Subject: Reception robots for our service centres

We run a region's citizen service centres and are preparing a framework tender for about 500 reception robots a year. Each robot drives round an entrance hall by itself, greets visitors and lets them register at an upright touchscreen. It then points out the right counter with its arms, or leads people there. It should have a friendly head that turns and nods.

The robot should stand 1500 mm high and weigh no more than 70 kg. It must pass and turn round between queue barriers 650 mm apart. The screen should measure 22 inches or more. Everything that is touched on it must lie between 500 and 1250 mm above the floor, so that wheelchair users can reach it. The arms should point level ahead. The head should turn 40 degrees to either side and nod 10 degrees up and down.

Our floors are polished stone and carpet tile, with ramps up to 1:12 and door sills up to 10 mm. We need at least 0.6 m/s, and the robot must stop by itself ahead of stairs. A working day lasts 10 hours, with 10 hours at night to recharge.

The halls are full of children. A sideways pull of 150 N on a hanging hand must neither tip the robot nor damage it. Gaps that close must follow ISO 13854, or close with less than 50 N. Anyone nearby must be able to stop all motion at once. Staff must be able to push the robot aside even when it is switched off.

Our own technicians look after many sites. They must be able to change the battery with hand tools while the robot stands upright. We score purchase price and upkeep together and expect a mid-priced machine.

## Design

**What the entrance hall asks**

Two demands pull against each other: a 1500 mm figure that children tug at, and a base that turns between barriers 650 mm apart. I make the hem 560 wide, which leaves 45 mm on each side for steering error. Using the full 650 would steady the robot but leave no room to drive.

The load cases are a 150 N side pull at the knuckles, 662 mm above the floor, a 1:12 ramp and a 10 mm sill. With a 60 kg robot, the pull asks 150 x 0.662 = 99 N m of the base and the ramp 60 x 9.81 / 12 = 49 N.

**Keeping the tyres down on sills**

Two driven wheels on the centre line let the robot turn on the spot. Six castors hold it upright. Wheels bolted rigidly to the base would be simplest, but they fail at the sill. With the front castor pair 10 mm up and the tail castor down, the base at the wheels rises 10 x (195 + 23) / 315 = 7 mm as the castors trail, and the tyres hang in the air.

So each 140 mm hub wheel trails on its own swing arm, pivoted 120 mm ahead of the axle, with about 12 mm of drop and 10 of rise. A spring compressed by 68 mm at about 1.28 N/mm gives 87 N. Through levers of 168 and 120 mm, and with the wheel's own weight, each tyre presses with about 155 N. The castors keep roughly half of the weight and stay down when the brakes close.

At 4 N m rated, the pair pushes with 2 x 4 / 0.07 = 114 N, enough for the ramp. Each brake holds 3 N m; the ramp asks 49 x 0.07 / 2 = 1.7.

**A child on the hand**

An aluminium T-section spine, 35 x 24 x 4, runs from shoulder to wrist, so the shells of upper arm and forearm carry no pull. The weakest section is at the upper shell screw's hole, 383 mm above the pull. There 57 N m on 427 mm³ gives 135 MPa, against a yield of about 240 for 6061-T6.

At the shoulder the moment is 150 x 0.438 = 66 N m. The 15 mm shaft of quenched and tempered 42CrMo4 sees about 200 MPa, against a yield of 650 or more. Its two 6002 bearings stand 31 mm apart and take 66 / 0.031 = 2.1 kN each, below their static rating of about 2.8 kN, so their races shouldn't dent.

**Arms that hold still and give way**

An arm of about 1.1 kg (an estimate), held level with its mass at mid-length, asks 1.1 x 9.81 x 0.27 = 2.9 N m. A plain gear motor would need a brake or constant current to hold that. A worm gear motor of 3.5 N m holds it unpowered.

A worm cannot be pushed back, though, so a friction clutch set to 6 N m sits between motor and shaft. Two lugs on the shaft, in a pocket of the bearing block, stop the arm 3 degrees past its range of -20 to 90 degrees.

**Fingers at the neck**

For yaw, a 0.7 N m motor drives through 3:1 gears and gives 2.1 N m before losses. Turning a 2 kg head needs a fraction of that. Its two 6806 bearings leave a 22 mm bore for the head's wires.

For the nod, 2 kg with its mass some 75 mm above the axis asks 0.4 N m at 15 degrees. A 0.18 N m motor on a 30:1 worm gives about 2 N m after losses. The worm's 4 degree lead angle holds the head with the power off.

A ball of 58 mm radius on the neck covers the nod's drive. A plate in the head closes round it with a 2.5 mm gap that stays the same as the head nods. The head turns its throat round a fixed neck, about 84 mm across at the rim. An opening only 90 mm wide would close to 3 mm beside the neck and wedge a 10 mm finger there on a lever of some 25 mm. The yaw clutch slips at 3 N m, which makes that at least 3 / 0.025 = 120 N. So the opening is 136 mm wide and 168 long, and its rim keeps 68 - 42 = 26 mm at the sides. In a nod it keeps 25 mm all round, the least that ISO 13854 allows for a finger. The chin comes closer to the collar, so bronze washers clamped with 460 N slip there: 460 N x 4 faces x 8 mm x 0.2 = 2.9 N m, or about 43 N at the chin. The nodding head's own 0.4 N m raises that to 49 N.

**Screen and skin**

A 24.5 inch open-frame display leans back 8 degrees. Its touch area runs from about 600 to 1140 mm high. It hangs by its VESA holes on a 3 mm steel bracket, with the tray's back clamped between them, so the bezel carries none of its 6.8 kg.

For the big body shells I weigh injection moulding against vacuum forming. Deep moulds half a metre across are hard to justify for 500 sets a year. Forming in 4 mm ABS needs simpler tools, but asks for 3 degrees of draft, routed openings and no bosses. The shells are therefore screwed to tabs on deck and frame. Head, arms, hands and bezel need bosses and fine detail, so they are injection moulded with walls of 2 to 3 mm.

**Steel inside**

A 5 mm laser-cut base plate carries wheels, castors and battery. Above it, four posts hold the deck and a welded frame of 20 x 20 x 1.5 steel tube. Most brackets are laser-cut and bent. Shoulder blocks and swing arms are milled from aluminium, and shafts are turned. None of these needs its own casting or stamping tool, which suits the volume.

The main bought parts are the hub motors, gear motors, clutches, bearings, castors, battery, display, computers and sensors.

**Stopping, stairs and wires**

A lidar looks out of a slot between skirt and base band. Two drop sensors look down through the same slot and see the floor 260 mm ahead of the nose castor. The brakes give 2 x 3 / 0.07 = 86 N. From 0.7 m/s that takes 0.17 m, plus 0.035 m for 50 ms of delay.

The stop button has two contacts, each breaking the coil of one of two relays in series. Either one cuts all motors, and the wheel brakes close. A second button feeds the brakes from the pack, ahead of the main switch. While it is held, staff can push the robot.

Joint power climbs one rear upright and bus and stop wires the other, tied at intervals. The arms have no wires.

**Building it and getting back in**

The base plate is fitted out first, then deck, frame and boards. Shoulder blocks and neck are built on the bench and bolted on. Shells, screen and battery follow, then the arms and the head's shells. To change the battery, a technician removes four screws and the rear skirt, unplugs its sensor and the pack, removes two strap screws and slides the pack out backward. A hatch behind the chest opens on the joint board.

**Check against the tender**

- Height 1500 mm: met.
- Mass 70 kg: met, 60 kg.
- 650 mm barriers: met; 560 wide, 581 deep, turning circle about 585.
- Screen and touch heights: met, 24.5 inch, about 600 to 1140 mm.
- Pointing level: met, 90 degrees. Head: met, 45 degrees each way in yaw and 15 in nod.
- 0.6 m/s: met, 0.7. Ramp: met on rated torque.
- 10 mm sill: missed on stone. The front castors ask an estimated 220 N, or 7.7 N m a wheel against a 10 N m peak. That needs friction of about 0.54, although forward thrust adds 51 / 120 of itself to the tyres' load. On stone at 0.4 the tyres give only 150 N, so the robot stalls from rest. Backing over a sill is worse, because reverse thrust unloads the tyres. Larger castors would swivel too wide for the barriers once the base also grows against tipping. Omni wheels of 100 mm, which don't swivel, must replace them: the sill then asks 30 / 40 of a wheel's load instead of 20 / 15, or 124 N. The drive tyres themselves need friction of 36 / 60 = 0.6 at a square sill, so on stone they stall from rest too: larger ones, or a run-up, must be worked out. The omni wheels stand up through the base plate, so lidar and battery tray must make room. The robot must take sills forward only.
- Stairs: to be tested on the level, 0.21 m against 0.26 seen. Missed down a 1:12 ramp: 60 x 0.7² / (2 x (86 - 49)) = 0.40 m, plus 0.035 m for the delay, so the drop sensors must look further ahead.
- 10 hours: met, 25.6 x 40 / 85 = 12 h when new; below 83% of its capacity the pack must be changed. Recharge: met, 40 Ah at 5 A is 8 h, provided that the computers sleep meanwhile.
- 150 N at a hand: missed on tipping. With the near castors fore and aft, the base resists 589 N x 0.194 m = 114 N m; with them trailing inward, only 101 against 99. Before the far tyre lifts, its 12 mm of drop lets the robot lean by 12 / 371 = 0.032. With the mass some 0.5 m up (an estimate), that takes 589 x 0.5 x 0.032 = 9 N m, so the pull can tip it. At shoulder height (101 - 9) / 1.1 = 84 N tips it. This is the price of a narrow base and sprung wheels. Omni wheels don't trail inward, but 114 - 9 = 105 N m is still too thin a margin. The hem and the outer wheels must go wider; how far has to be worked out with that lean, and it costs steering room between the barriers. Damage: spine, shaft and bearings hold by the sums above; hand, wrist, shoulder plate and frame are still to be worked out.
- Closing gaps: missed at the arms. The throat's rim keeps 26 mm from the neck as the head turns, and 25 as it nods. The chin misses the ISO distance, and its 49 N rests on an assumed friction of 0.2, so weaker disc springs must clamp its washers. An arm passes close beside the screen housing, where clutch and weight together press with (6 + 2.9) / 0.13 = 68 N as it lowers. The reshaped housing must leave it the ISO distance.
- Stop: missed from the front. The circuit cuts all motors, but the only button is on the upper back, and a visitor in front must reach round for it. A second button must go on the front, its contacts in series with the first pair. The screen housing covers the chest, so it must be moved or reshaped to leave room at hand height.
- Pushing aside: met while the pack is live. A pack whose protection has cut out must be put on charge before the brakes release; whether that will do must be asked of the buyer.
- Battery change: met, six screws.
- Price and upkeep: not costed; both must be before the tender.

The model that follows still has the old base, the single stop button, the drop sensors' short view and the faults at arm and chin. It can't be released until all are changed, since visitors could be hurt; the omni wheels belong in the same rework of the base.

design.py (build123d, millimetres) builds the pieces and their assembly, and ends with product, the parts list, where each made piece names the folder of its shop programs. Its other words: bodies: what moves as one, the first standing still; joins: how the copies of a body hold; joints: a tree, each at 0 in the pose drawn; stops: copies that meet at the end of a range; couples: gears, screws, belts and cables; rolls: how it runs on the floor; springs: their two ends; order: each copy with the way it comes from, and how far; show: about six seconds of the product at work; along: threaded on before the wire is fixed; yearly: how many are made in a year; spec: the ratings, loads, sizes and flows of such a product; drives: what moves each axis; tools: tool points with their payload; harnesses: wires and cables with their ends, holds and runs, cut to length. Part 1 of 5:

FILE: design.py
"""Reception robot, 1500 high, with an upright touchscreen: two hub wheels, two swinging arms, a head that turns and nods."""
import math
from functools import cache

from build123d import *


def grid(dx, dy, x=0, y=0):
    return [(x + i * dx / 2, y + j * dy / 2) for j in (-1, 1) for i in (-1, 1)]


def polar(r, count, start=0):
    return [(r * math.cos(math.radians(start + 360 * k / count)), r * math.sin(math.radians(start + 360 * k / count))) for k in range(count)]


SIDES = (1, -1)  # the robot's left is at +x
FRONT, REAR = -1, 1  # along y

# Axes
WHEEL_D, WHEEL_W, TRACK = 140, 45, 400  # 5.5 inch hub wheels
SHOULDER_Z, PITCH_Z = 1100, 1300
ARM_RANGE, YAW_RANGE, PITCH_RANGE = (-20, 90), (-45, 45), (-15, 15)
OVERRUN = 3  # degrees from the end of a range to its hard stop

# Body skin: height, half width, depth to the front, depth to the rear, fullness (2 is an ellipse)
BODY = [(0, 281, 291, 291, 2.2), (25, 280, 290, 290, 2.2), (92, 273, 284, 284, 2.2), (140, 262, 275, 274, 2.2), (210, 240, 256, 252, 2.2),
        (280, 218, 236, 228, 2.25), (385, 194, 209, 194, 2.3), (520, 174, 182, 154, 2.4), (640, 165, 164, 126, 2.5), (800, 158, 143, 108, 2.7),
        (950, 163, 122, 104, 3), (1050, 171, 108, 100, 3.4), (1120, 173, 98, 92, 3.6), (1160, 173, 90, 83, 3.4), (1177, 169, 84, 77, 3.1),
        (1186, 153, 79, 73, 2.8), (1193, 124, 74, 69, 2.6), (1205, 108, 66, 66, 2.6), (1224, 95, 52, 63, 2.6), (1240, 85, 42, 60, 2.6)]
SHELL_WALL, SHELL_DRAFT = 4, 3  # vacuum-formed ABS
TRIM = 12  # the forming tools run on this far past the side seam
SEAM = 0.4  # each shell stands back from a seam by this much
SHUT = 0.1  # and a moulded half by this much
BOND = 0.15  # glue line
HEM_Z, BAND_Z, SLOT_Z, WAIST_Z, NECKLINE_Z = 25, 92, 135, 640, 1226
BAND_WALL, BAND_EDGE = 3, 6
SLOT_BACK, LINER_T = -78, 2
PANEL_HALF, PANEL_FOOT, PANEL_TOP, PANEL_R, PANEL_TOP_R = 147, 169, 582, 136, 30
BORDER_W, BORDER_LAP, BORDER_WALL, BORDER_BACK = 6, 12, 2, -45
SONAR_Z, SONAR_Y, SONAR_SIZE, SONAR_D, SONAR_PITCH, SONAR_DEPTH = 385, -213, (70, 36), 21, 30, 16
SONAR_SCREWS, SONAR_SEAT, TAPPING_BOSS, TAPPING_PILOT = 22, 4, 6, 2.3
REAR_SONAR_Y = 200  # a second pair watches behind it
TOE_Z, TOE_Y, TOE_BEZEL, TOE_DEPTH, TOE_WINDOW, TOE_WALL = 47, -290.5, (48, 16), 7, (32, 8), 1.5  # the window in the base band
V_NECK = [(86, 1230), (72, 1206), (52, 1184), (40, 1160)]  # half of the neckline that shows the black collar
LAPEL, LAPEL_W, LAPEL_H = ((97, 1216), (58, 1180)), 12, 4  # ends of the roll beside the neckline; its half width and height
HATCH_Z, HATCH_SIZE, HATCH_R, HATCH_GAP, HATCH_LAP = 885, (170, 250), 24, 0.6, 22
HATCH_LAND, RIM_LAND = 95.5, 87.5  # the long edges of hatch and rim are trimmed flat at this y
HATCH_SCREWS = [(x, HATCH_Z + z) for z in (-113, 113) for x in (-45, 45)]
CHEST_Z, CHEST_WINDOW = 862, (180, 224)  # passes the screen's bracket and cables
SERVICE_Z, SERVICE_WINDOW = 520, (96, 40)  # main switch and charge socket
SPEAKER_X, SPEAKER_Z, GRILLE_HOLE, GRILLE = 45, 692, 5, [(0, 1), (8, 6), (16, 12), (24, 18)]  # rings of holes: radius, count
STOP_Z, STOP_HOLE = 1092, 46
RELEASE_X, RELEASE_Z, RELEASE_HOLE = 55, STOP_Z + 20, 16.2  # while this button is held the brakes are open, and the robot can be pushed
RING_D, RING_X0, RING_X1, ARMHOLE = 140, 143, 182, 142

# Screen housing, in its own frame: x across, y up, z out of the glass
SCREEN = Location((0, -194.5, 868), (82, 0, 0))
BEZEL_SIZE, BEZEL_R, BEZEL_DEPTH, WINDOW = (342, 622), 22, 14, (290, 568)  # the lip laps 6.5 over each long edge of the active area
HOUSING_TOP, HOUSING_FOOT, HOUSING_H = 348, 360, 632
SCREEN_WALL, GLASS = 3, (314, 578, 2)
DISPLAY, DISPLAY_PANEL, DISPLAY_BOX, VESA = (314, 566, 46), 25, (130, 300), 100  # 24.5 inch open-frame unit, active area 303 x 544, VESA 100
GASKET_OPENING, GASKET_T, GASKET_FITTED = [v + 1 for v in WINDOW], 2, 1.4  # under the bezel's lip
GLASS_FACE = SCREEN_WALL + GASKET_FITTED
DISPLAY_FACE = GLASS_FACE + GLASS[2]
TRAY_STEP, TRAY_DEPTH, TRAY_DRAFT = 34, DISPLAY_FACE + DISPLAY[2], 4
BRACKET_SEAT = TRAY_DEPTH + SCREEN_WALL + 0.1  # the tray's back draws least, and stays so much thicker than its wall
TRAY_SCREWS = [(x, y) for y in (-270, -90, 90, 270) for x in (-162, 162)]
PORT_WINDOW, CAMERA_LEAD_X, CAMERA_Y, CAMERA_SCREWS, CAMERA_SEAT = (76, 36), 77, 300, 48, 12

# Arm skin, left side: height, inner x, outer x, half depth, fullness, slant of the section
ELBOW = (203, 251, 33, 2.2, 1.3)
UPPER_ARM = [(921, *ELBOW), (965, 195, 250, 38, 2.2, 0.6), (1010, 187, 249, 44, 2.2, 0), (1032, 182, 248, 48, 2.2, 0), (1052, 171, 246, 55, 2.2, 0),
             (1080, 150, 241, 64, 2.2, 0), (1113, 135, 231, 66, 2.2, 0), (1147, 130, 210, 52, 2.2, 0), (1165, 130, 190, 32, 2.2, 0), (1172, 130, 178, 20, 2.2, 0)]
FOREARM = [(681, 187.5, 251, 39.5, 2.8, 0), (690, 187, 254, 41, 2.8, 0), (705, 187.5, 256, 42, 2.6, 0), (770, 192, 262, 43, 2.3, 0.1),
           (840, 198, 267, 43, 2.2, 0.4), (890, 203, 266, 41, 2.2, 0.9), (912, 204, 260, 37, 2.2, 1.15), (920, *ELBOW)]
ARM_ROOT_X, MOULD_WALL, MOULD_DRAFT = 183.5, 2.5, 2
SPINE_X, SPINE, SPINE_T, SPINE_MITRE, WRIST_T, ARM_SCREW_X = 211, (35, 24), 4, 55, 3, 228
UPPER_ARM_SCREWS, FOREARM_SCREWS = (965, 1045), (745, 870)  # heights
# Hand: height, x0, x1, y0, y1, fullness; a finger's y is taken from its own middle. The fingers hang straight so that the core draws
KNUCKLE_Z = 662
PALM = [(687, 191, 247.5, -36, 36, 2.8), (670, 191.5, 247, -35.5, 35.5, 2.8), (654, 192.4, 246.4, -34.7, 34.7, 2.8), (643, 198, 244, -32, 32, 2.8), (636, 208, 238, -27, 27, 2.8)]
FINGERS = [(-24.6, 238, 568), (-8.2, 245.3, 562), (8.2, 245.3, 566), (24.6, 238, 578)]  # middle, back of the knuckle, height of the tip
THUMB = [(KNUCKLE_Z, 192.6, 211, -15, 5, 2.2), (635, 193.2, 207.5, -14.4, 4.4, 2.2), (600, 194, 205.5, -13.5, 3.5, 2.2), (583, 194.5, 204, -12, 2, 2.2),
         (576, 196.5, 201.5, -8.5, -1.5, 2.2)]
WRIST_X, WRIST_Z, HAND_BOSSES = sum(PALM[0][1:3]) / 2, PALM[0][0], [(202, 14), (206, -22)]

# Head skin: height, half width, depth to the front, depth to the rear, fullness
HEAD = [(1231, 28, 80, 34, 2.4), (1238, 38, 91, 45, 2.4), (1247, 54, 97, 58, 2.4), (1268, 76, 103, 80, 2.2), (1296, 100, 106, 100, 2.1), (1316, 118, 108, 109, 2.2),
        (1335, 121, 110, 115, 2.3), (1375, 122, 112, 120, 2.4), (1415, 121, 106, 115, 2.3), (1433, 119, 99, 108, 2.15), (1450, 103, 88, 97, 2.05),
        (1466, 87, 75, 83, 2), (1481, 66, 57, 64, 2), (1492, 43, 38, 42, 2), (1498, 22, 19, 21, 2), (1500, 6, 6, 6, 2)]
HEAD_WALL, SOUND_HOLE = 3, 2
# However the head turns and nods, the rim stays 25 from the neck, for a finger (ISO 13854). The chin comes nearer to the collar; there the nod's clutch slips under 45 N
THROAT_W, THROAT_FRONT, THROAT_REAR = 136, -89, 79
SEAM_RIBS, SEAM_RIB, SEAM_RIB_LAP = (1290, 1452, 1487), (8, 1.5), 5  # heights of the ribs that guide the face on to the rear shell
EAR_Z, EAR_D, EAR_GAP, EAR_X0, EAR_X1, EAR_SCREWS = 1375, 116, 0.8, 100, 133, 30
EYE_X, EYE_Y, EYE_Z, EYE_SIZE, EYE_TURN, EYE_DIP = 48, -104, 1343, (42, 52), 17, 6
# Locks of the fringe: x and z of the root, x halfway down, x and z of the tip, half width
LOCKS = [(-62, 1450, -88, -95, 1335, 14), (-48, 1462, -62, -74, 1392, 11), (-30, 1474, -39, -56, 1384, 14), (-14, 1480, -14, -22, 1388, 12),
         (14, 1480, 20, 0, 1366, 22), (46, 1468, 60, 76, 1376, 11), (68, 1448, 85, 86, 1335, 10), (84, 1440, 100, 101, 1370, 8)]
LOCK_H = 7
NOSE_Z, NOSE_H, EYELID_H, MOUTH_TOP, MOUTH_SIZE, MOUTH_DEPTH = 1308, 13, 2.5, 1280, (23, 17), 1.2
MOUTH_HOLLOW, PHILTRUM_Z, PHILTRUM_DEPTH = 3.5, 1291, 1.2
BRACKET_Z, BRACKET_Y, HEAD_STANDOFF = 1425, 75, 150  # the head bracket's top and front flange; standoffs tie the two shells together
FACE_SCREWS, NAPE_Y = grid(84, 22, 0, 1393), 3 - BRACKET_Y + HEAD_STANDOFF
NECK_D0, NECK_D1, NECK_Z0, NECK_Z1, NECK_EAR_X = 90, 82, 1193, 1272, 57
COLLAR = [(1153, -90, 90, -78, 70, 2.6), (1185, -87, 87, -70, 62, 2.6), (1205, -84, 84, -58, 56.5, 2.6), (1230, -81, 81, -40, 55, 2.6)]
COLLAR_Z, COLLAR_SLOPE = 1215, 10

# Bearings: bore, outside, width, outside of the inner ring (ISO 15)
B6002, B6806, B608 = (15, 32, 9, 20.4), (30, 42, 7, 34), (8, 22, 7, 12.5)
SLIDING_FIT = 0.03  # f7: shoulder shafts and neck sleeve slide through their inner rings
CLINCH_NUTS = {3: (4.2, 6.3, 1.5), 4: (5.4, 7.9, 2)}  # thread: hole, outside, height
CLINCH_HOLE, RIVET_NUT_HOLE, GROMMET_HOLE = CLINCH_NUTS[4][0], 6, 20

# Chassis
PLATE_Z, PLATE_T, PLATE_D = 70, 5, 532
FLOOR_Z = PLATE_Z + PLATE_T
CASTORS, CASTOR_HOLES, CASTOR_TRAIL, CASTOR_D = [*grid(388, 240), (0, -218), (0, 195)], 48, 23, 50  # as far out as they can swivel inside the band
BRAKE_D, BRAKE_W = 80, 14  # on the outer side of each hub
AXLE_Z, AXLE_D, AXLE_FLATS, AXLE_END, AXLE_LEAD_X, CAP_SCREWS, CAP_T = WHEEL_D / 2, 16, 13, 134, 140, 29, 8
# Each wheel trails on a swing arm of its own, at the end of a short beam, and follows the floor by itself. Its thrust presses it down
BEAM_W, BEAM_T, BEAM_TOP = 45, 12, AXLE_Z - AXLE_FLATS / 2 - CAP_T
BEAM_Z = BEAM_TOP - BEAM_T
CARRIER_X, CARRIER_W, BELLY, LEDGE_Z, LEDGE_T = 161, 28, 0.5 - AXLE_FLATS / 2, 96, 12
SWING_X, SWING_W, SWING_EYE, SWING_LAP = 97, 50, 12, 12  # the arm's width parts its bushes against the moment of the offset wheel
BEAM_SCREWS = [(0, s * CAP_SCREWS / 2) for s in SIDES]  # a pair in each carrier and each swing arm
SWING_RANGE = (-5.6, 4.9)  # the wheels drop 12 and rise 10: castors on a 10 mm sill take 6 of the drop, the foot of a 1:12 ramp 9
PIVOT_Y, PIVOT_Z, PIVOT_D, PIVOT_BLOCK, PIVOT_SCREWS = -120, 51, 10, (SWING_W + 23, 36, 31), (SWING_W + 13, 22)
PIVOT_FLOOR, PIVOT_GAP, PIVOT_GROOVE, BUSH_SEAT, AXLE_SLOT = 5, SWING_W + 2.4, 8, PIVOT_D + 2, AXLE_D + 0.1
# Each tyre presses with 155 N at rest, so the castors keep half of the weight and stay down when the brakes close
SPRING_Y, SPRING_D, SPRING_WIRE, SPRING_COILS, SPRING_FREE, SPRING_FITTED = 48, 24, 2, 12, 138, 70
SPRING_SEAT, POST_D, POST_SLOT, BUFFER = (SPRING_D + 0.5, 2), 8, (21, 10), (7, 18, 4)
SPRING_Z, BUMP_STOPS = LEDGE_Z + LEDGE_T - SPRING_SEAT[1], [(s * 118, -6) for s in SIDES]
BAY = [(232, -74), (240, -50), (240, 50), (232, 80), (192, 130), (191, 190), (137, 190), (70, 263)]  # half of the opening in the base cover
COVER_SCREWS = [(s * x, y) for x, y in ((18, -110), (252, -20), (252, 20), (150, 208)) for s in SIDES]
NOSE_SCREWS = [(s * 85, -215) for s in SIDES]  # countersunk, under the slot's liner
LIDAR_Y, LIDAR_D, LIDAR_H, LIDAR_SCREWS, LIDAR_HOLE = -232, 60, 50, 44, 62
LIDAR_Z, LIDAR_PLATE_SCREWS = FLOOR_Z + 2, grid(78, 34, 0, -227)
# Sensors on the plate's rim, in degrees from straight ahead: for feet, for stairs behind, and for the dock's beacon between the contacts
RIM_R, RIM_SCREWS, RIM_CASE, TOE_TURN, REAR_DROP_TURNS, RECEIVER_TURN = 259, [(-9, 0), (9, 0)], (26, 12, 30), 0, (155, -155), 180
RIM_CASE_Y, RIM_TURNS, REAR_DROP_DIP = -14, (TOE_TURN, *REAR_DROP_TURNS, RECEIVER_TURN), 70
DROP_TURNS, DROP_DIP, DROP_R, DROP_Z, DROP_WINDOW = (25, -25), 28, 200, 160, (34, 28)
DROP_CASE, DROP_EAR_T, DROP_SCREWS = (29.5, 13, 13.5), 1.5, [(s * 18.5, 0) for s in SIDES]
DROP_BRACKET_T, DROP_BRACKET_SCREWS = 3, [(0, -170), (0, -190)]
CONTACT_BLOCK, CONTACT_BLOCK_Y, CONTACT_X, CONTACT_Y, CONTACT_W, CONTACT_T, NUT_ROOM = (50, 50, 25), 260, 52, 271, 40, 1.5, (9, 3.5)
CONTACT_BLOCK_SCREWS, NOTCH_W, NOTCH_Z = [(s * CONTACT_X + x, 245) for s in SIDES for x in (-17, 17)], 2 * CONTACT_X + CONTACT_BLOCK[0] + 2, PLATE_Z + 1
SERVICE_Y, SERVICE_T, SWITCH_X, SOCKET_X = 136, 2, 22, -24
BATTERY, BATTERY_Y, TRAY_STANDOFF = (240, 180, 185), 45, (5, 7.1, 18)  # the pack lies above the base cover, and slides out backward
STRAP_SCREWS, STRAP_W, STRAP_T = [(s * 42, 197) for s in SIDES], 40, 3
BATTERY_TRAY_SCREWS = grid(200, 150, 0, BATTERY_Y) + STRAP_SCREWS
PAD_SIZE, PAD_R, PAD_T, PAD_SQUEEZE, PAD_Y = (STRAP_W, 50), 4, 4, 0.5, 100
BATTERY_Z = FLOOR_Z + TRAY_STANDOFF[2]
STRAP_Z = BATTERY_Z + BATTERY[2] + PAD_T - PAD_SQUEEZE

# Deck and frame
DECK_POSTS, DECK_Z, FOOT_T = grid(270, 100), 290, 5
DECK_POST = (20, 8, 22)  # diameter, thread and its depth
DECK_TOP = DECK_Z + 2
DECK = [(78, -192), (150, -70), (185, -35), (185, 35), (150, 70), (82, 186)]  # half of its outline
TIE_TONGUE, DECK_TIES = (10, 26), [(0, 0.6), (4, 0.2), (4, 0.45)]  # tongues for cable ties: size; edge, and how far along it
NAV_Y, NAV_BOX, NAV_SCREWS = -136, (110, 88, 35), (80, 99)
DRIVER_Y, DRIVER_BOX, DRIVER_SCREWS = 139, (130, 84, 31), (142, 60)
POWER_BOARD, POWER_BOARD_Y, BASE_BOARD, BASE_BOARD_Y, JOINT_BOARD, JOINT_BOARD_Z = (160, 100), 36, (100, 54), -50, (150, 90), 885
NAV_PORTS, COMPUTER_PORTS, PORT_H, DRIVER_PORT, DRIVER_MOTOR_X = (0, 25), (-48, -22, 2, 48), 19, (20, -32), 50
BOARD_PLATE_H, PANEL_TIES, SENSOR_LEAD = 104, (16, 62), (111, 14)
BOARD_T, BOARD_EDGE, BOARD_HOLE, STANDOFF_H = 1.6, 5, 3.2, 10
TUBE, TUBE_WALL, TUBE_R, UPRIGHT_X, UPRIGHT_Y = 20, 1.5, 2.5, 105, 50
UPRIGHTS = grid(2 * UPRIGHT_X, 2 * UPRIGHT_Y)
LOW_RUNG_Z, HIGH_RUNG_Z, SCREEN_RUNGS, SCREEN_STUD_X, SPACER = 470, 810, (768, 952), 45, (5.3, 10, 20)
SHELL_SCREWS = {"deck": (313, 0, 18), "hip": (618, 0, 14), "waist": (662, 0, 37), "chest": (1073, 45, 0)}  # height, and x or y
SCREW_SINK, TAB_W, TAB_PAD, TAB_PAD_RING = 0.25, 16, 1.5, (4.5, 14)
COMPUTER_Z, COMPUTER_BOX, COMPUTER_SCREWS = 702, (130, 92, 35), (142, 70)
SPEAKER_SCREWS, SPEAKER_PLATE_SCREWS, SPEAKER_PLATE_T = 53, 48, 3
DUCT, DUCT_SLANT, DUCT_TURN = (56, 68, 47), 10, 45
SHELF_Z, SHELF_T, STOP_Y = 1050, 5, 84  # top and thickness of the shoulder plate; face of its flange for the stop button

# Shoulder drive, left side, along x
MOTOR_FACE_X, CLUTCH_X, CLUTCH_L, SHAFT_X, FLAG_X, FLAG_T, BLOCK_X0, BLOCK_X1 = 67, 72.5, 40, 99, 113, 8, 130, RING_X1 - 3
MOTOR_SCREWS = grid(30, 48, 0, -11)  # M4 face of a 58 x 40 worm gear motor
MOTOR_FOOT_SCREWS = [(MOTOR_FACE_X + 22, y) for y in (-25, 25)]
BLOCK_W, BLOCK_SCREWS, RING_SCREWS = 56, grid(33, 40, 152.5), 44
SHOULDER_SEAT = B6002[1] - 0.02  # N7
FLANGE_D, FLANGE_T, FLANGE_SCREWS, SHAFT_FLAT, SHAFT_NECK = 44, 6, polar(16, 4, 45), 6.5, 22
SHAFT_CENTRE, SHAFT_GROOVE, SHAFT_FLAT_END, BLOCK_BORE, FLAG_R, FLAG_BORE = 4, 14.3, FLAG_X + FLAG_T + 2, B6002[1] - 4, 14, B6002[0] + 0.05
LUG_W, LUG_T, POCKET_R, POCKET_DEPTH, FINGER_W = 16, 8, 25, 9, 12  # the shaft's two lugs stop the arm in a pocket of the block
SENSOR, SENSOR_SCREWS, ARM_SENSOR_R = (24, 10, 8), (14, 20.5), 19

# Neck
NECK_PLATE_Z, NECK_POSTS = COLLAR[0][0], grid(168, 116, 0, 2)  # outside the collar, where a driver comes straight down
SUPPORT_D, SUPPORT_H, SUPPORT_FLANGE, SUPPORT_SCREWS = 48, 33, (65, 4), polar(29, 4, 45)
SUPPORT_TOP = NECK_PLATE_Z + SUPPORT_FLANGE[1]
MODULE, YAW_TEETH, PINION_TEETH, WHEEL_TEETH, BACKLASH, GEAR_W = 1, 60, 20, 30, 0.12, 8
YAW_MOTOR_Y, GEAR_Z, GEAR_BORE, PINION_HUB = -MODULE * (YAW_TEETH + PINION_TEETH) / 2, 1165, 33, 7.5
GEAR_MOTOR_OFFSET, ENCODER_SOCKET, MOTOR_BORE, PINION_HUB_R = 7, (0, -19.5, -63), 6.02, 7
# The pinion slips on its hub's stem. The hub's bore has a flat floor that stands on the motor's shaft; the washer then clears the gear by 2.5
PINION_W, PINION_BORE, STEM_D, STEM_BORE_L = GEAR_W + 3, 8, 7.95, 14
STEM_FLATS, STEM_THREAD, STEM_END = PINION_W - 0.5, PINION_W + 1.6, PINION_W + 13
CLIP_RING = (30.05, 34, 3)  # brings the sleeve's circlip out below the support, where its lugs have room
GEAR_MOTOR_SCREWS = [(x, y - GEAR_MOTOR_OFFSET) for x, y in polar(15.5, 6, 30) if abs(x) > 1]  # M3 face of a 37 mm gear motor
SLEEVE_D, SLEEVE_TOP, SLEEVE_BORE, SLEEVE_GROOVE, GEAR_SCREWS = 52, 1245, 22, 28.6, polar(21.5, 4, 45)
YAW_STOP_R, YAW_FLAG_T, BUMPER, YAW_SENSOR_R, YAW_SENSOR_LEAD = 41, 3, (9, 14, 16), 35, (22, 48)
FORK, FORK_WALL, FORK_BORE, FORK_FOOT_SCREWS = (49, 54, 79), 8, 24, grid(18, 38)
FORK_STOCK, FORK_FACED = 0.5, 38  # the extrusion is wider by this on each side, and is milled to size so far down
PITCH_SEAT = B608[1] - 0.02  # N7
FORK_TOP = SLEEVE_TOP + FORK[2]
FORK_TOP_SCREWS = grid(FORK[0] - FORK_WALL, 22, 0, -12)
WORM_D, WORM_Y, WORM_TOP, WORM_HUB, WORM_RELIEF, WORM_L = 14, 22.1, 1320.5, 8, 5, 29
WORM_BORE_L, WORM_JOURNAL, WORM_BUSH, THRUST_RING = 16, (5.97, 3), (6, 8, 4, 12), (12.2, 18, 3.3)
WORM_POST, WORM_POST_Y, WORM_TOE_T = (26, 12), 38.5, 5
WORM_STEP, WORM_POST_SCREWS = FORK_TOP - WORM_TOP + WORM_L + 1, [(s * 7, WORM_POST_Y) for s in SIDES]  # bush, worm and ring leave 0.2 of end play in this step
WHEEL_HUB, WHEEL_HUB_R, WHEEL_BORE, WHEEL_PIN = 9, 9, B608[0] + 0.02, 2.5
LEAD_ANGLE = math.degrees(math.atan(MODULE / WORM_D))
CHEEK_X, CHEEK_T, PITCH_STOP_R, PITCH_STOP_D, CHEEK_SCREWS = 29.1, 3, 18, 6, grid(94, 24)
FRICTION_D, FRICTION_T, DISCS, DISC_FITTED = 24, 2, 3, 0.85  # a disc spring is 1.0 high when free, and presses with 460 N as fitted
PIN_FLATS, PIN_SHOULDER, PIN_THREAD, PIN_END = 6.2, CHEEK_X - FRICTION_T, 33.7, 45
PITCH_FLANGE, PITCH_SHIM = 1.5, (8.1, 12, 1)  # with the fork they leave 0.2 of end play between the pin's shoulders
PITCH_SENSOR_Y, MIC_Z, MIC_POSTS, MICS, MIC_LEAD_Y, MIC_TIE_Z = -12, 1480, polar(24, 3, 90), polar(33, 6, 30), -48, 1386
# A ball on the fork covers the nod's drive and the neck cover's rim; a plate in the head closes round it, so the gaps stay the same as the head moves
GUARD_R, GUARD_WALL, GUARD_SPAN, GUARD_GAP = 58, 2, (-36, 22), 2.5
GUARD_SCREWS = [(s * (FORK[0] - FORK_WALL) / 2, PITCH_Z) for s in SIDES]
THROAT_PLATE, THROAT_PLATE_Y, THROAT_T, THROAT_POSTS = (198, 186), -5, 4, grid(144, 30)
THROAT_TOP = PITCH_Z + THROAT_T / 2
MIC_BOOT, MIC_BOOT_SLANT = (6, 12, 11.5), 18

UP = (Align.CENTER, Align.CENTER, Align.MIN)
DOWN = (Align.CENTER, Align.CENTER, Align.MAX)


def spot(at, z=(0, 0, 1), x=None):
    """A place with its z axis, and its x axis where that matters."""
    return Plane(at, x_dir=x, z_dir=z).location


def tan(degrees):
    return math.tan(math.radians(degrees))


def block(x=(-400, 400), y=(-400, 400), z=(-100, 1600)):
    (x0, x1), (y0, y1), (z0, z1) = sorted(x), sorted(y), sorted(z)
    return Solid.make_box(x1 - x0, y1 - y0, z1 - z0, Plane((x0, y0, z0)))


def blend(rows):
    """A fair curve through the rows that doesn't overshoot them: gives the row at u, from 0 to 1."""
    steps = [math.hypot(b[0] - a[0], max(abs(q - p) for p, q in zip(a[1:4], b[1:4]))) for a, b in zip(rows, rows[1:])]
    rates = [[(q - p) / h for p, q in zip(a, b)] for a, b, h in zip(rows, rows[1:], steps)]
    slopes = [rates[0], *([2 * p * q / (p + q) if p * q > 0 else 0 for p, q in zip(a, b)] for a, b in zip(rates, rates[1:])), rates[-1]]

    def row(u):
        s, k = u * sum(steps), 0
        while k < len(steps) - 1 and s > steps[k]:
            s, k = s - steps[k], k + 1
        t, h = s / steps[k], steps[k]
        return [(1 + 2 * t) * (1 - t) ** 2 * a + t * (1 - t) ** 2 * h * p + t * t * (3 - 2 * t) * b + t * t * (t - 1) * h * q
                for a, b, p, q in zip(rows[k], rows[k + 1], slopes[k], slopes[k + 1])]
    return row


def where(rising, value):
    """The place from 0 to 1 at which a rising function has this value."""
    low, high = 0, 1
    for _ in range(40):
        mid = (low + high) / 2
        low, high = (mid, high) if rising(mid) < value else (low, mid)
    return low


def oval(angle, n):
    c, s = math.cos(angle), math.sin(angle)
    r = (abs(c) ** n + abs(s) ** n) ** (-1 / n)
    return c * r, s * r


def skin(rows, half, draft):
    """The front or rear surface through rows (z, x0, x1, depth, fullness, slant): u runs up, v round from seam to seam."""
    row = blend(rows)

    def point(u, v):
        z, x0, x1, depth, n, slant = row(u)
        c, s = oval(math.pi * v, n)
        x = -half * c * ((x1 - x0) / 2 - tan(draft) * depth * s)
        return Vector((x0 + x1) / 2 + x, half * depth * s, z + slant * x)
    return point


def centred(rows, half):
    return [(z, -a, a, front if half == FRONT else rear, n, 0) for z, a, front, rear, n in rows]


def tangents(point, u, v, step=1e-4):
    return (point(u + step, v) - point(u - step, v)) / (2 * step), (point(u, v + step) - point(u, v - step)) / (2 * step)


def hull(point, wall, counts, past, span=(0, 1), roof=False, relief=None):
    """The solid that lies wall deep under a half skin and runs past its seam. With roof the top is closed; relief carves its front."""
    sections = []
    for i in range(counts[0] + 1):
        u = span[0] + (span[1] - span[0]) * i / counts[0]
        a, b, c = point(u, 0), point(u, 0.5), point(u, 1)
        level, over, line = (c - a).cross(b - a).normalized(), past / abs(math.pi * b.Y), []
        for j in range(counts[1] + 1):
            v = -over + (1 + 2 * over) * j / counts[1]
            up, around = tangents(point, u, v)
            p = point(u, v) - up.cross(around).normalized() * wall
            if i in (0, counts[0]):
                p += up * (((a - p).dot(level) - wall * (roof and i > 0)) / up.dot(level))
            if j in (0, counts[1]):
                p += around * ((-math.copysign(past, b.Y) - p.Y) / around.Y)
            line.append(p - Vector(0, relief(point(u, v)), 0) if relief else p)
        sections.append(Wire([Edge.make_spline(line, parameters=list(range(len(line)))), Edge.make_line(line[-1], line[0])]))
    return Solid.make_loft(sections)


def lump(rows, wall, count, short=0):
    """A closed loft through level rows (z, x0, x1, y0, y1, fullness), wall smaller all round; it stops short of the last row."""
    row, sections = blend(rows), []
    end = where(lambda u: -abs(row(u)[0] - rows[-1][0]), -short)
    for i in range(count + 1):
        z, x0, x1, y0, y1, n = row(end * i / count)
        ring = [((x0 + x1) / 2 + c * ((x1 - x0) / 2 - wall), (y0 + y1) / 2 + s * ((y1 - y0) / 2 - wall), z) for c, s in (oval(k * math.pi / 12, n) for k in range(24))]
        sections.append(Wire([Edge.make_spline(ring, periodic=True, parameters=list(range(25)))]))
    return Solid.make_loft(sections)


def pin(at, way, d, length, draft=1):
    """A moulded boss, or with negative draft a cored hole, d across where it starts."""
    return Solid.make_cone(d / 2, d / 2 + length * tan(draft), length, Plane(at, z_dir=way))


def insert_hole(at, way, screw, depth):
    """The seat of a heat-set insert, cored on down its boss."""
    seat = 2 * screw - 1.5
    return Solid.make_cylinder(screw / 2 + 0.5, seat, Plane(at, z_dir=way)) + pin(Vector(at) + Vector(way) * seat, way, screw + 1, depth - seat, -1)


def through(outline, half):
    """An outline in x and z, cut along y through the front or rear shell."""
    return Solid.extrude(Plane.XZ.offset(half * 20) * outline.face(), (0, half * 400, 0))


def reach(room, x, z):
    """How far forward of the seam a core pin may go before it meets the wall."""
    return max(-p.Y for p, _ in room.find_intersection_points(Axis((x, 0, z), (0, -1, 0)))) - 0.5


def strip(points, t, width, plane):
    """Sheet t thick along a middle line drawn on the plane, bent to an inside radius of t, half its width to each side."""
    line = [Vector(*p) for p in points]
    ways = [(b - a).normalized() for a, b in zip(line, line[1:])]
    normals = [Vector(-w.Y, w.X) for w in ways]
    mitres = [m * t / 2 for m in (normals[0], *((m + n) / (1 + m.dot(n)) for m, n in zip(normals, normals[1:])), normals[-1])]
    section = Face(Wire.make_polygon([p - m for p, m in zip(line, mitres)] + [p + m for p, m in zip(line, mitres)][::-1]))
    for p, m, a, b in zip(line[1:], mitres[1:], ways, ways[1:]):
        inward = m if a.cross(b).Z > 0 else -m
        for corner, r in ((p + inward, t), (p - inward, 2 * t)):
            section = section.fillet_2d(r, [section.vertices().sort_by_distance(corner)[0]])
    return Solid.extrude(plane.offset(-width / 2) * section, plane.z_dir * width)


def cut_holes(d, points):
    """Round holes in the sketch being drawn."""
    with Locations(*points):
        Circle(d / 2, mode=Mode.SUBTRACT)


def blind_holes(d, depth, points, way):
    """Drilled or tapped holes in the part being built."""
    add([Solid.make_cylinder(d / 2, depth, Plane(p, z_dir=way)) for p in points], mode=Mode.SUBTRACT)


def turned(*profile):
    """A profile of (radius, z), or (radius, z, chamfer), revolved about z."""
    corners, outline = [Vector(p[0], 0, p[1]) for p in profile], []
    for k, (p, corner) in enumerate(zip(profile, corners)):
        outline += [corner + (corners[j % len(corners)] - corner).normalized() * p[2] for j in (k - 1, k + 1)] if len(p) > 2 else [corner]
    return Solid.revolve(Face(Wire.make_polygon(outline)), 360, Axis.Z)


def teeth_outline(teeth):
    """Involute teeth of 20 degrees, with a tooth on the x axis."""
    pitch = MODULE * teeth / 2
    base, root, tip = pitch * math.cos(math.radians(20)), pitch - 1.25 * MODULE, pitch + MODULE

    def flank(r, k, side):
        rolled = math.acos(min(base / r, 1))
        angle = 2 * math.pi * k / teeth + side * ((math.pi * MODULE / 2 - BACKLASH) / (2 * pitch) + tan(20) - math.radians(20) - math.tan(rolled) + rolled)
        return Vector(r * math.cos(angle), r * math.sin(angle))
    edges, start = [], max(base, root + 0.1)
    for k in range(teeth):
        for side in SIDES:
            edges += [Edge.make_line(flank(root, k, side), flank(start, k, side)), Edge.make_three_point_arc(*[flank(r, k, side) for r in (start, pitch, tip)])]
        edges += [Edge.make_line(flank(tip, k, -1), flank(tip, k, 1)), Edge.make_line(flank(root, k, 1), flank(root, k + 1, -1))]
    return Face(Wire(edges))


# ---- Body shells

def body_skin(half):
    return skin(centred(BODY, half), half, SHELL_DRAFT)


def body_point(half, z, x=None, y=None):
    """The point of the body's skin at this height and x, or at this y on its left side, and the outward normal there."""
    point = body_skin(half)
    u = where(lambda u: point(u, 0).Z, z)
    v = where(lambda v: half * point(u, v).X, half * x) if y is None else where(lambda v: abs(point(u, v / 2).Y), abs(y)) / 2
    v = 1 - v if y is not None and half == REAR else v
    up, around = tangents(point, u, v)
    return point(u, v), up.cross(around).normalized()


@cache
def skirt_form(half, wall):
    point = body_skin(half)
    return hull(point, wall, (18, 24), TRIM, [where(lambda u: point(u, 0).Z, z) for z in (BAND_Z - 20, WAIST_Z + 20)])


def lapels(p):
    """How far the lapels stand out of the chest at p."""
    top, foot = (Vector(*end) for end in LAPEL)
    across = (Vector(abs(p.X), p.Z) - foot).cross((top - foot).normalized()).Z
    return LAPEL_H * mound(across, 0, LAPEL_W, 1) * ease((p.Z - foot.Y + 25) / 25) * ease(-p.Y / 25)


@cache
def torso_form(half, wall):
    point, counts = body_skin(half), (64, 44 if half == FRONT else 28)
    return hull(point, wall, counts, TRIM, (where(lambda u: point(u, 0).Z, WAIST_Z - 20), 1), relief=lapels if half == FRONT else None)


def body_outline(z, inset):
    """The whole section of the skirt at this height, drawn in by inset."""
    ring = []
    for point in (body_skin(FRONT), body_skin(REAR)):
        u = where(lambda u: point(u, 0).Z, z)
        for k in range(18):
            along = tangents(point, u, k / 18)[1] if k else Vector(0, point(u, 0.5).Y, 0)
            p = point(u, k / 18) - Vector(0, 0, 1).cross(along).normalized() * inset
            ring.append((p.X, p.Y, z))
    return Wire([Edge.make_spline(ring, periodic=True, parameters=list(range(37)))])


@cache
def band_form(wall):
    with BuildPart() as form:
        add(Solid.make_loft([body_outline(z, wall) for z in (HEM_Z - TRIM, (HEM_Z + BAND_Z) / 2, BAND_Z - wall)]))
        fillet(form.faces().sort_by(Axis.Z)[-1].edges(), BAND_EDGE - wall)
    return form.part


def window(size, z, r, grow=0):
    with BuildSketch() as outline:
        with Locations((0, z)):
            RectangleRounded(size[0] + 2 * grow, size[1] + 2 * grow, r + grow)
    return outline.sketch


def panel_outline(grow):
    with BuildSketch() as outline:
        with Locations((0, (PANEL_FOOT + PANEL_TOP) / 2)):
            Rectangle(2 * (PANEL_HALF + grow), PANEL_TOP - PANEL_FOOT + 2 * grow)
        fillet(outline.vertices().group_by(Axis.Y)[0], PANEL_R + grow)
        fillet(outline.vertices().group_by(Axis.Y)[-1], PANEL_TOP_R + grow)
    return outline.sketch


def neckline():
    with BuildSketch() as outline:
        Polygon(*V_NECK[::-1], (V_NECK[0][0], NECKLINE_Z + 30), (-V_NECK[0][0], NECKLINE_Z + 30), *[(-x, z) for x, z in V_NECK], align=None)
        fillet(outline.vertices(), 12)
    return outline.sketch


def bay_outline():
    """The opening in the base cover that wheels, battery standoffs and posts stand through."""
    with BuildSketch() as outline:
        Polygon(*BAY, *[(-x, y) for x, y in BAY[::-1]], align=None)
        fillet(outline.vertices(), 8)
    return outline.sketch


def toe_opening():
    return window(TOE_BEZEL, TOE_Z, 5, 0.1)


def sonar_opening():
    return window(SONAR_SIZE, SONAR_Z, 7, 0.1)


def service_opening():
    return window(SERVICE_WINDOW, SERVICE_Z, 8)


def chest_opening():
    return window(CHEST_WINDOW, CHEST_Z, 12)


def hatch_outline(grow):
    return window(HATCH_SIZE, HATCH_Z, HATCH_R, grow)


def grille_holes():
    return [(s * SPEAKER_X + x, SPEAKER_Z + z) for s in SIDES for r, count in GRILLE for x, z in polar(r, count)]


@cache
def shell_screws(half, level):
    """Places of the countersunk screws that hold a shell on the frame's tabs at one level."""
    z, x, y = SHELL_SCREWS[level]
    p, n = body_point(half, z, x=x) if x else body_point(half, z, y=y)
    return [spot((s * p.X, p.Y, p.Z), (s * n.X, n.Y, n.Z)) * Pos(0, 0, -SCREW_SINK) for s in SIDES]


def hatch_screws():
    return [spot(*body_point(REAR, z, x=x)) * Pos(0, 0, -SCREW_SINK) for x, z in HATCH_SCREWS]


def release_place():
    return spot(*body_point(REAR, RELEASE_Z, x=RELEASE_X))


def countersinks(places):
    """Seats for ISO 10642 M4 screws."""
    rim = 2.24 * 4 / 2
    seat = Solid.revolve(Face(Wire.make_polygon([(0, 0, 3), (rim, 0, 3), (rim, 0, 0), (2.25, 0, 2.25 - rim), (2.25, 0, -7), (0, 0, -7)])), 360, Axis.Z)
    return [place * seat for place in places]


def nose_screws():
    return [Pos(x, y, BAND_Z - SCREW_SINK) for x, y in NOSE_SCREWS]


def base_cover(half):
    """The halves meet under the skirt's side seam."""
    with BuildPart() as cover:
        add(band_form(0))
        add(block(y=(half * SEAM, half * 400), z=(HEM_Z, SLOT_Z)), mode=Mode.INTERSECT)
        add(band_form(BAND_WALL), mode=Mode.SUBTRACT)
        with BuildSketch(Plane.XY.offset(BAND_Z)):
            add(bay_outline())
            with Locations((0, LIDAR_Y)):
                Circle(LIDAR_HOLE / 2)
            with Locations(*COVER_SCREWS):
                Circle(2.5)
        extrude(amount=-BAND_WALL - 1, mode=Mode.SUBTRACT)
        add([through(toe_opening(), FRONT), *countersinks(nose_screws())] if half == FRONT else block((-NOTCH_W / 2, NOTCH_W / 2), (0, 400), (0, NOTCH_Z)), mode=Mode.SUBTRACT)
    return cover.part


def make_front_base_cover():
    return base_cover(FRONT)


def make_rear_base_cover():
    return base_cover(REAR)


@cache
def make_front_skirt():
    with BuildPart() as skirt:
        add(skirt_form(FRONT, 0))
        add(block(y=(-400, -SEAM), z=(BAND_Z + 2 * SEAM, WAIST_Z - SEAM)), mode=Mode.INTERSECT)
        add(block(y=(-400, SLOT_BACK), z=(0, SLOT_Z)), mode=Mode.SUBTRACT)
        add(skirt_form(FRONT, SHELL_WALL), mode=Mode.SUBTRACT)
        add(through(panel_outline(BORDER_W), FRONT), mode=Mode.SUBTRACT)
        add(countersinks(shell_screws(FRONT, "deck") + shell_screws(FRONT, "hip")), mode=Mode.SUBTRACT)
    return skirt.part


@cache
def make_rear_skirt():
    with BuildPart() as skirt:
        add(skirt_form(REAR, 0))
        add(block(y=(SEAM, 400), z=(BAND_Z + 2 * SEAM, WAIST_Z - SEAM)), mode=Mode.INTERSECT)
        add(skirt_form(REAR, SHELL_WALL), mode=Mode.SUBTRACT)
        add([through(service_opening(), REAR), through(sonar_opening(), REAR)], mode=Mode.SUBTRACT)
        add(countersinks(shell_screws(REAR, "deck") + shell_screws(REAR, "hip")), mode=Mode.SUBTRACT)
    return skirt.part


@cache
def make_front_panel():
    with BuildPart() as panel:
        add(skirt_form(FRONT, 0))
        add(through(panel_outline(0), FRONT) & block(y=(-400, 0)), mode=Mode.INTERSECT)
        add(skirt_form(FRONT, SHELL_WALL), mode=Mode.SUBTRACT)
        add(through(sonar_opening(), FRONT), mode=Mode.SUBTRACT)
    return panel.part


@cache
def make_panel_border():
    """The black frame behind skirt and panel: it joins them and shows between them."""
    with BuildPart() as border:
        add(skirt_form(FRONT, SHELL_WALL + BOND))
        add(through(panel_outline(BORDER_W + BORDER_LAP), FRONT) & block(y=(-400, BORDER_BACK)), mode=Mode.INTERSECT)
        add(skirt_form(FRONT, SHELL_WALL + BOND + BORDER_WALL), mode=Mode.SUBTRACT)
        add(through(panel_outline(-BORDER_LAP), FRONT), mode=Mode.SUBTRACT)
    return border.part


def torso_shell(half):
    with BuildPart() as shell:
        add(torso_form(half, 0))
        add(block(y=(half * SEAM, half * 400), z=(WAIST_Z + SEAM, NECKLINE_Z)), mode=Mode.INTERSECT)
        add(torso_form(half, SHELL_WALL), mode=Mode.SUBTRACT)
        with Locations(*[spot((s * 120, 0, SHOULDER_Z), (s, 0, 0), (0, -half, 0)) for s in SIDES]):
            Cylinder(ARMHOLE / 2, 80, align=UP, mode=Mode.SUBTRACT)
        add(countersinks(shell_screws(half, "waist") + shell_screws(half, "chest")), mode=Mode.SUBTRACT)
    return shell.part


@cache
def make_front_torso():
    with BuildPart() as torso:
        add(torso_shell(FRONT))
        add([through(neckline(), FRONT), through(chest_opening(), FRONT)], mode=Mode.SUBTRACT)
    return torso.part


@cache
def make_rear_torso():
    with BuildPart() as torso:
        add(torso_shell(REAR))
        with BuildSketch(Plane.XZ):
            add(hatch_outline(HATCH_GAP))
            with Locations((0, STOP_Z)):
                Circle(STOP_HOLE / 2)
            with Locations(*grille_holes()):
                Circle(GRILLE_HOLE / 2)
        extrude(amount=-200, mode=Mode.SUBTRACT)
        with Locations(release_place()):
            Cylinder(RELEASE_HOLE / 2, 4 * SHELL_WALL, mode=Mode.SUBTRACT)
    return torso.part


@cache
def make_hatch():
    with BuildPart() as hatch:
        add(torso_form(REAR, 0))
        add(through(hatch_outline(0), REAR) & block(y=(HATCH_LAND, 400)), mode=Mode.INTERSECT)
        add(torso_form(REAR, SHELL_WALL), mode=Mode.SUBTRACT)
        add(countersinks(hatch_screws()), mode=Mode.SUBTRACT)
    return hatch.part


def hatch_opening():
    return window([v - 2 * HATCH_LAP for v in HATCH_SIZE], HATCH_Z, 10)


@cache
def make_hatch_rim():
    """The recessed rim behind the hatch, with seats for four inserts."""
    with BuildPart() as rim:
        add(torso_form(REAR, SHELL_WALL + BOND))
        add(through(hatch_outline(BORDER_LAP), REAR) & block(y=(RIM_LAND, 400)), mode=Mode.INTERSECT)
        add(torso_form(REAR, 2 * SHELL_WALL + BOND), mode=Mode.SUBTRACT)
        add(through(hatch_opening(), REAR), mode=Mode.SUBTRACT)
        with Locations(*hatch_screws()):
            Cylinder(2.5, 12, align=DOWN, mode=Mode.SUBTRACT)
    return rim.part


@cache
def sonar_form(wall):
    """z runs from the rim at 0 to the face."""
    with BuildPart() as form:
        with BuildSketch():
            RectangleRounded(SONAR_SIZE[0] - 2 * wall, SONAR_SIZE[1] - 2 * wall, 7 - wall)
        extrude(amount=SONAR_DEPTH - wall, taper=0.6)
        fillet(form.faces().sort_by(Axis.Z)[-1].edges(), 2.5 - wall)
    return form.part


@cache
def make_sonar_bezel():
    with BuildPart() as bezel:
        add(sonar_form(0))
        add(sonar_form(2), mode=Mode.SUBTRACT)
        add([pin((0, s * SONAR_SCREWS / 2, SONAR_SEAT), (0, 0, 1), TAPPING_BOSS, SONAR_DEPTH - SONAR_SEAT - 1) for s in SIDES])
        add([pin((0, s * SONAR_SCREWS / 2, SONAR_SEAT), (0, 0, 1), TAPPING_PILOT, SONAR_DEPTH - SONAR_SEAT - 2, -1) for s in SIDES], mode=Mode.SUBTRACT)
        with GridLocations(SONAR_PITCH, 0, 2, 1):
            Hole(SONAR_D / 2 + 0.2)
    return bezel.part


@cache
def toe_form(wall):
    with BuildPart() as form:
        extrude(window(TOE_BEZEL, 0, 5, -wall), amount=TOE_DEPTH - wall, taper=0.6)
        fillet(form.faces().sort_by(Axis.Z)[-1].edges(), 1 - wall / 2)
    return form.part


@cache
def make_window_bezel():
    with BuildPart() as bezel:
        add(toe_form(0))
        add(toe_form(TOE_WALL), mode=Mode.SUBTRACT)
        extrude(window(TOE_WINDOW, 0, 2, 0.1), amount=TOE_DEPTH, mode=Mode.SUBTRACT)
    return bezel.part


@cache
def make_toe_window():
    """Its flange is bonded behind the bezel's face."""
    with BuildPart() as pane:
        extrude(window(TOE_WINDOW, 0, 2, 1.8), amount=TOE_WALL)
        extrude(window(TOE_WINDOW, 0, 2), amount=2 * TOE_WALL - 0.3)
    return pane.part


def cup_form(d, depth, edge, wall):
    with BuildPart() as form:
        Cone(d / 2 - wall, d / 2 - wall - (depth - wall) * tan(1.5), depth - wall, align=UP)
        fillet(form.faces().sort_by(Axis.Z)[-1].edges(), edge - wall)
    return form.part


def ring_form(wall):
    return cup_form(RING_D, RING_X1 - RING_X0, 4, wall)


@cache
def make_shoulder_ring():
    """Covers the gap between torso and arm; it goes on over the shaft's flange."""
    with BuildPart() as ring:
        add(ring_form(0))
        add(ring_form(3), mode=Mode.SUBTRACT)
        Hole(FLANGE_D / 2 + 1)
        with GridLocations(RING_SCREWS, RING_SCREWS, 2, 2):
            Hole(2.25)
    return ring.part


@cache
def collar_form(wall):
    with BuildPart() as form:
        add(lump(COLLAR, wall, 6))
        with Locations(Location((0, 0, COLLAR_Z - wall), (COLLAR_SLOPE, 0, 0))):
            Box(300, 300, 100, align=UP, mode=Mode.SUBTRACT)
    return form.part


def collar_opening():
    return pin((0, 0, NECK_Z0), (0, 0, 1), NECK_D0 + 0.6, 50, -2.8)


@cache
def make_collar():
    feet = [(s * NECK_EAR_X, 0, NECK_Z0 + MOULD_WALL) for s in SIDES]
    with BuildPart() as collar:
        add(collar_form(0))
        add(collar_form(MOULD_WALL), mode=Mode.SUBTRACT)
        add([pin(at, (0, 0, 1), 8.5, COLLAR_Z - at[2] - MOULD_WALL / 2) for at in feet])
        add([insert_hole(at, (0, 0, 1), 4, COLLAR_Z - at[2] - 3) for at in feet], mode=Mode.SUBTRACT)
        add(collar_opening(), mode=Mode.SUBTRACT)
    return collar.part


def neck_form(wall):
    return Solid.make_cone(NECK_D0 / 2 - wall, NECK_D1 / 2 - wall, NECK_Z1 - NECK_Z0)


@cache
def make_neck_cover():
    with BuildPart() as cover:
        with BuildSketch():
            SlotCenterToCenter(2 * NECK_EAR_X, 14)
            with GridLocations(2 * NECK_EAR_X, 0, 2, 1):
                Circle(2.25, mode=Mode.SUBTRACT)
        extrude(amount=MOULD_WALL)
        add(neck_form(0))
        add(neck_form(MOULD_WALL), mode=Mode.SUBTRACT)
    return cover.part

# ---- Screen housing

def housing_outline(inset, z):
    with BuildSketch(Plane.XY.offset(z)) as outline:
        foot, top, h = HOUSING_FOOT / 2 - inset, HOUSING_TOP / 2 - inset, HOUSING_H / 2 - inset
        Polygon((-foot, -h), (foot, -h), (top, h), (-top, h), align=None)
        fillet(outline.vertices(), BEZEL_R + 4 - inset)
    return outline.sketch


def plain_outline(size, r, inset, z):
    with BuildSketch(Plane.XY.offset(z)) as outline:
        w, h = size[0] / 2 - inset, size[1] / 2 - inset
        Polygon((-w, -h), (w, -h), (w, h), (-w, h), align=None)
        fillet(outline.vertices(), r - inset)
    return outline.sketch


@cache
def bezel_form(wall):
    with BuildPart() as form:
        loft([housing_outline(wall, -BEZEL_DEPTH), housing_outline(wall + 0.05, 2.8 - BEZEL_DEPTH), plain_outline(BEZEL_SIZE, BEZEL_R, wall * 0.7, -wall)], ruled=True)
    return form.part


@cache
def make_screen_bezel():
    with BuildPart() as bezel:
        add(bezel_form(0))
        fillet(bezel.faces().sort_by(Axis.Z)[-1].edges(), 2.5)
        add(bezel_form(SCREEN_WALL), mode=Mode.SUBTRACT)
        add([pin((x, y, -TRAY_STEP), (0, 0, 1), 7, TRAY_STEP - 2) for x, y in TRAY_SCREWS])
        add([insert_hole((x, y, -TRAY_STEP), (0, 0, 1), 3, TRAY_STEP - SCREEN_WALL) for x, y in TRAY_SCREWS], mode=Mode.SUBTRACT)
        add([pin((s * CAMERA_SCREWS / 2, CAMERA_Y, -CAMERA_SEAT), (0, 0, 1), TAPPING_BOSS, CAMERA_SEAT - 2) for s in SIDES])
        add([pin((s * CAMERA_SCREWS / 2, CAMERA_Y, -CAMERA_SEAT), (0, 0, 1), TAPPING_PILOT, CAMERA_SEAT - SCREEN_WALL, -1) for s in SIDES], mode=Mode.SUBTRACT)
        with BuildSketch():
            RectangleRounded(*WINDOW, 2)
            with Locations((0, CAMERA_Y)):
                Circle(3.2)
        extrude(amount=-SCREEN_WALL, taper=2, mode=Mode.SUBTRACT)
    return bezel.part


@cache
def tray_form(wall, past=0):
    """Shallow round the rim, deep over the display's electronics; the forming tool runs on past the rim."""
    step, back = wall - SCREEN_WALL - TRAY_STEP, -TRAY_DEPTH if wall else -BRACKET_SEAT
    with BuildPart() as form:
        loft([housing_outline(wall - past * tan(TRAY_DRAFT), past - BEZEL_DEPTH), housing_outline(wall - (step + BEZEL_DEPTH) * tan(TRAY_DRAFT), step)], ruled=True)
        fillet(form.faces().sort_by(Axis.Z)[0].edges(), 6 - wall)
        loft([plain_outline((296, 590), 50, wall / 5, step), plain_outline((200, 380), 30, wall / 5, back)], ruled=True)
    return form.part


@cache
def make_screen_tray():
    with BuildPart() as tray:
        add(tray_form(0))
        add(block(z=(-100, -BEZEL_DEPTH - 2 * SEAM)), mode=Mode.INTERSECT)
        add(tray_form(SCREEN_WALL), mode=Mode.SUBTRACT)
        with BuildSketch():
            RectangleRounded(*PORT_WINDOW, 6)
            with Locations((CAMERA_LEAD_X, 0)):
                Circle(GROMMET_HOLE / 2)
            with GridLocations(VESA, VESA, 2, 2):
                Circle(2.5)
            with Locations(*TRAY_SCREWS):
                Circle(2)
        extrude(amount=-80, mode=Mode.SUBTRACT)
    return tray.part


def make_screen_gasket():
    """Keeps dust out, and takes up the display's tolerance in depth."""
    with BuildPart() as gasket:
        with BuildSketch():
            RectangleRounded(*GLASS[:2], GASKET_T)
            RectangleRounded(*GASKET_OPENING, GASKET_T, mode=Mode.SUBTRACT)
        extrude(amount=GASKET_T)
    return gasket.part


# ---- Arms

@cache
def arm_form(upper, half, wall):
    over = wall / 300  # the room runs out of both open ends
    return hull(skin(UPPER_ARM if upper else FOREARM, half, MOULD_DRAFT), wall, (30, 14), 1 + wall / 3, (-over, 1 + over))


def arm_room(half):
    """Outboard of the shoulder ring, with draft on the edge that faces it."""
    corners = [(ARM_ROOT_X, SHUT), (400, SHUT), (400, 100), (ARM_ROOT_X + 100 * tan(1), 100)]
    return Solid.extrude(Face(Wire.make_polygon([(x, half * y, 0) for x, y in corners])), (0, 0, 1500))


def arm_shell(upper, half, side):
    """Half of an upper arm or forearm. Screws in the rear half's wells clamp both halves on the spine."""
    seats = [(ARM_SCREW_X, half * SPINE_T / 2, z) for z in (UPPER_ARM_SCREWS if upper else FOREARM_SCREWS)]
    way = (0, half, 0)
    with BuildPart() as shell:
        add(arm_form(upper, half, 0))
        add(arm_room(half), mode=Mode.INTERSECT)
        add(arm_form(upper, half, MOULD_WALL).cut(*[pin(at, way, 8.5 if half == FRONT else 12, 60) for at in seats]), mode=Mode.SUBTRACT)
        for x, y, z in seats:
            if half == FRONT:
                add(insert_hole((x, y, z), way, 4, reach(arm_form(upper, half, MOULD_WALL), x + 2, z) - SPINE_T / 2), mode=Mode.SUBTRACT)
            else:
                add(pin((x, y + MOULD_WALL, z), way, 8.4, 60) + pin((x, 0, z), way, 4.5, 6), mode=Mode.SUBTRACT)
        if side < 0:
            mirror(about=Plane.YZ, mode=Mode.REPLACE)
    return shell.part


def make_left_upper_arm_front():
    return arm_shell(True, FRONT, 1)


def make_left_upper_arm_rear():
    return arm_shell(True, REAR, 1)


def make_right_upper_arm_front():
    return arm_shell(True, FRONT, -1)


def make_right_upper_arm_rear():
    return arm_shell(True, REAR, -1)


def make_left_forearm_front():
    return arm_shell(False, FRONT, 1)


def make_left_forearm_rear():
    return arm_shell(False, REAR, 1)


def make_right_forearm_front():
    return arm_shell(False, FRONT, -1)


def make_right_forearm_rear():
    return arm_shell(False, REAR, -1)


@cache
def hand_form(wall):
    """Palm, four fingers and thumb, all tapering from the wrist so that the core draws like a hand from a glove."""
    fingers = [[(KNUCKLE_Z, 214.5, back, y - 8, y + 8, 2.2), (630, 215.3, back - 1.2, y - 7.4, y + 7.4, 2.2), (tip + 30, 216.1, back - 5, y - 6.8, y + 6.8, 2.2),
                (tip + 9, 216.9, 231, y - 6, y + 6, 2.1), (tip, 219, 224, y - 2.5, y + 2.5, 2)] for y, back, tip in FINGERS]
    with BuildPart() as form:
        for rows in (PALM, *fingers, THUMB):
            add(lump(rows, wall, 16, 1.5 * wall))
    return form.part


def hand(side):
    feet = [(x, y, WRIST_Z) for x, y in HAND_BOSSES]
    with BuildPart() as glove:
        add(hand_form(0))
        add(hand_form(2).cut(*[pin(at, (0, 0, -1), 8, 52, 0.6) for at in feet]), mode=Mode.SUBTRACT)
        add([insert_hole(at, (0, 0, -1), 4, 42) for at in feet], mode=Mode.SUBTRACT)
        if side < 0:
            mirror(about=Plane.YZ, mode=Mode.REPLACE)
    return glove.part


def make_left_hand():
    return hand(1)


def make_right_hand():
    return hand(-1)
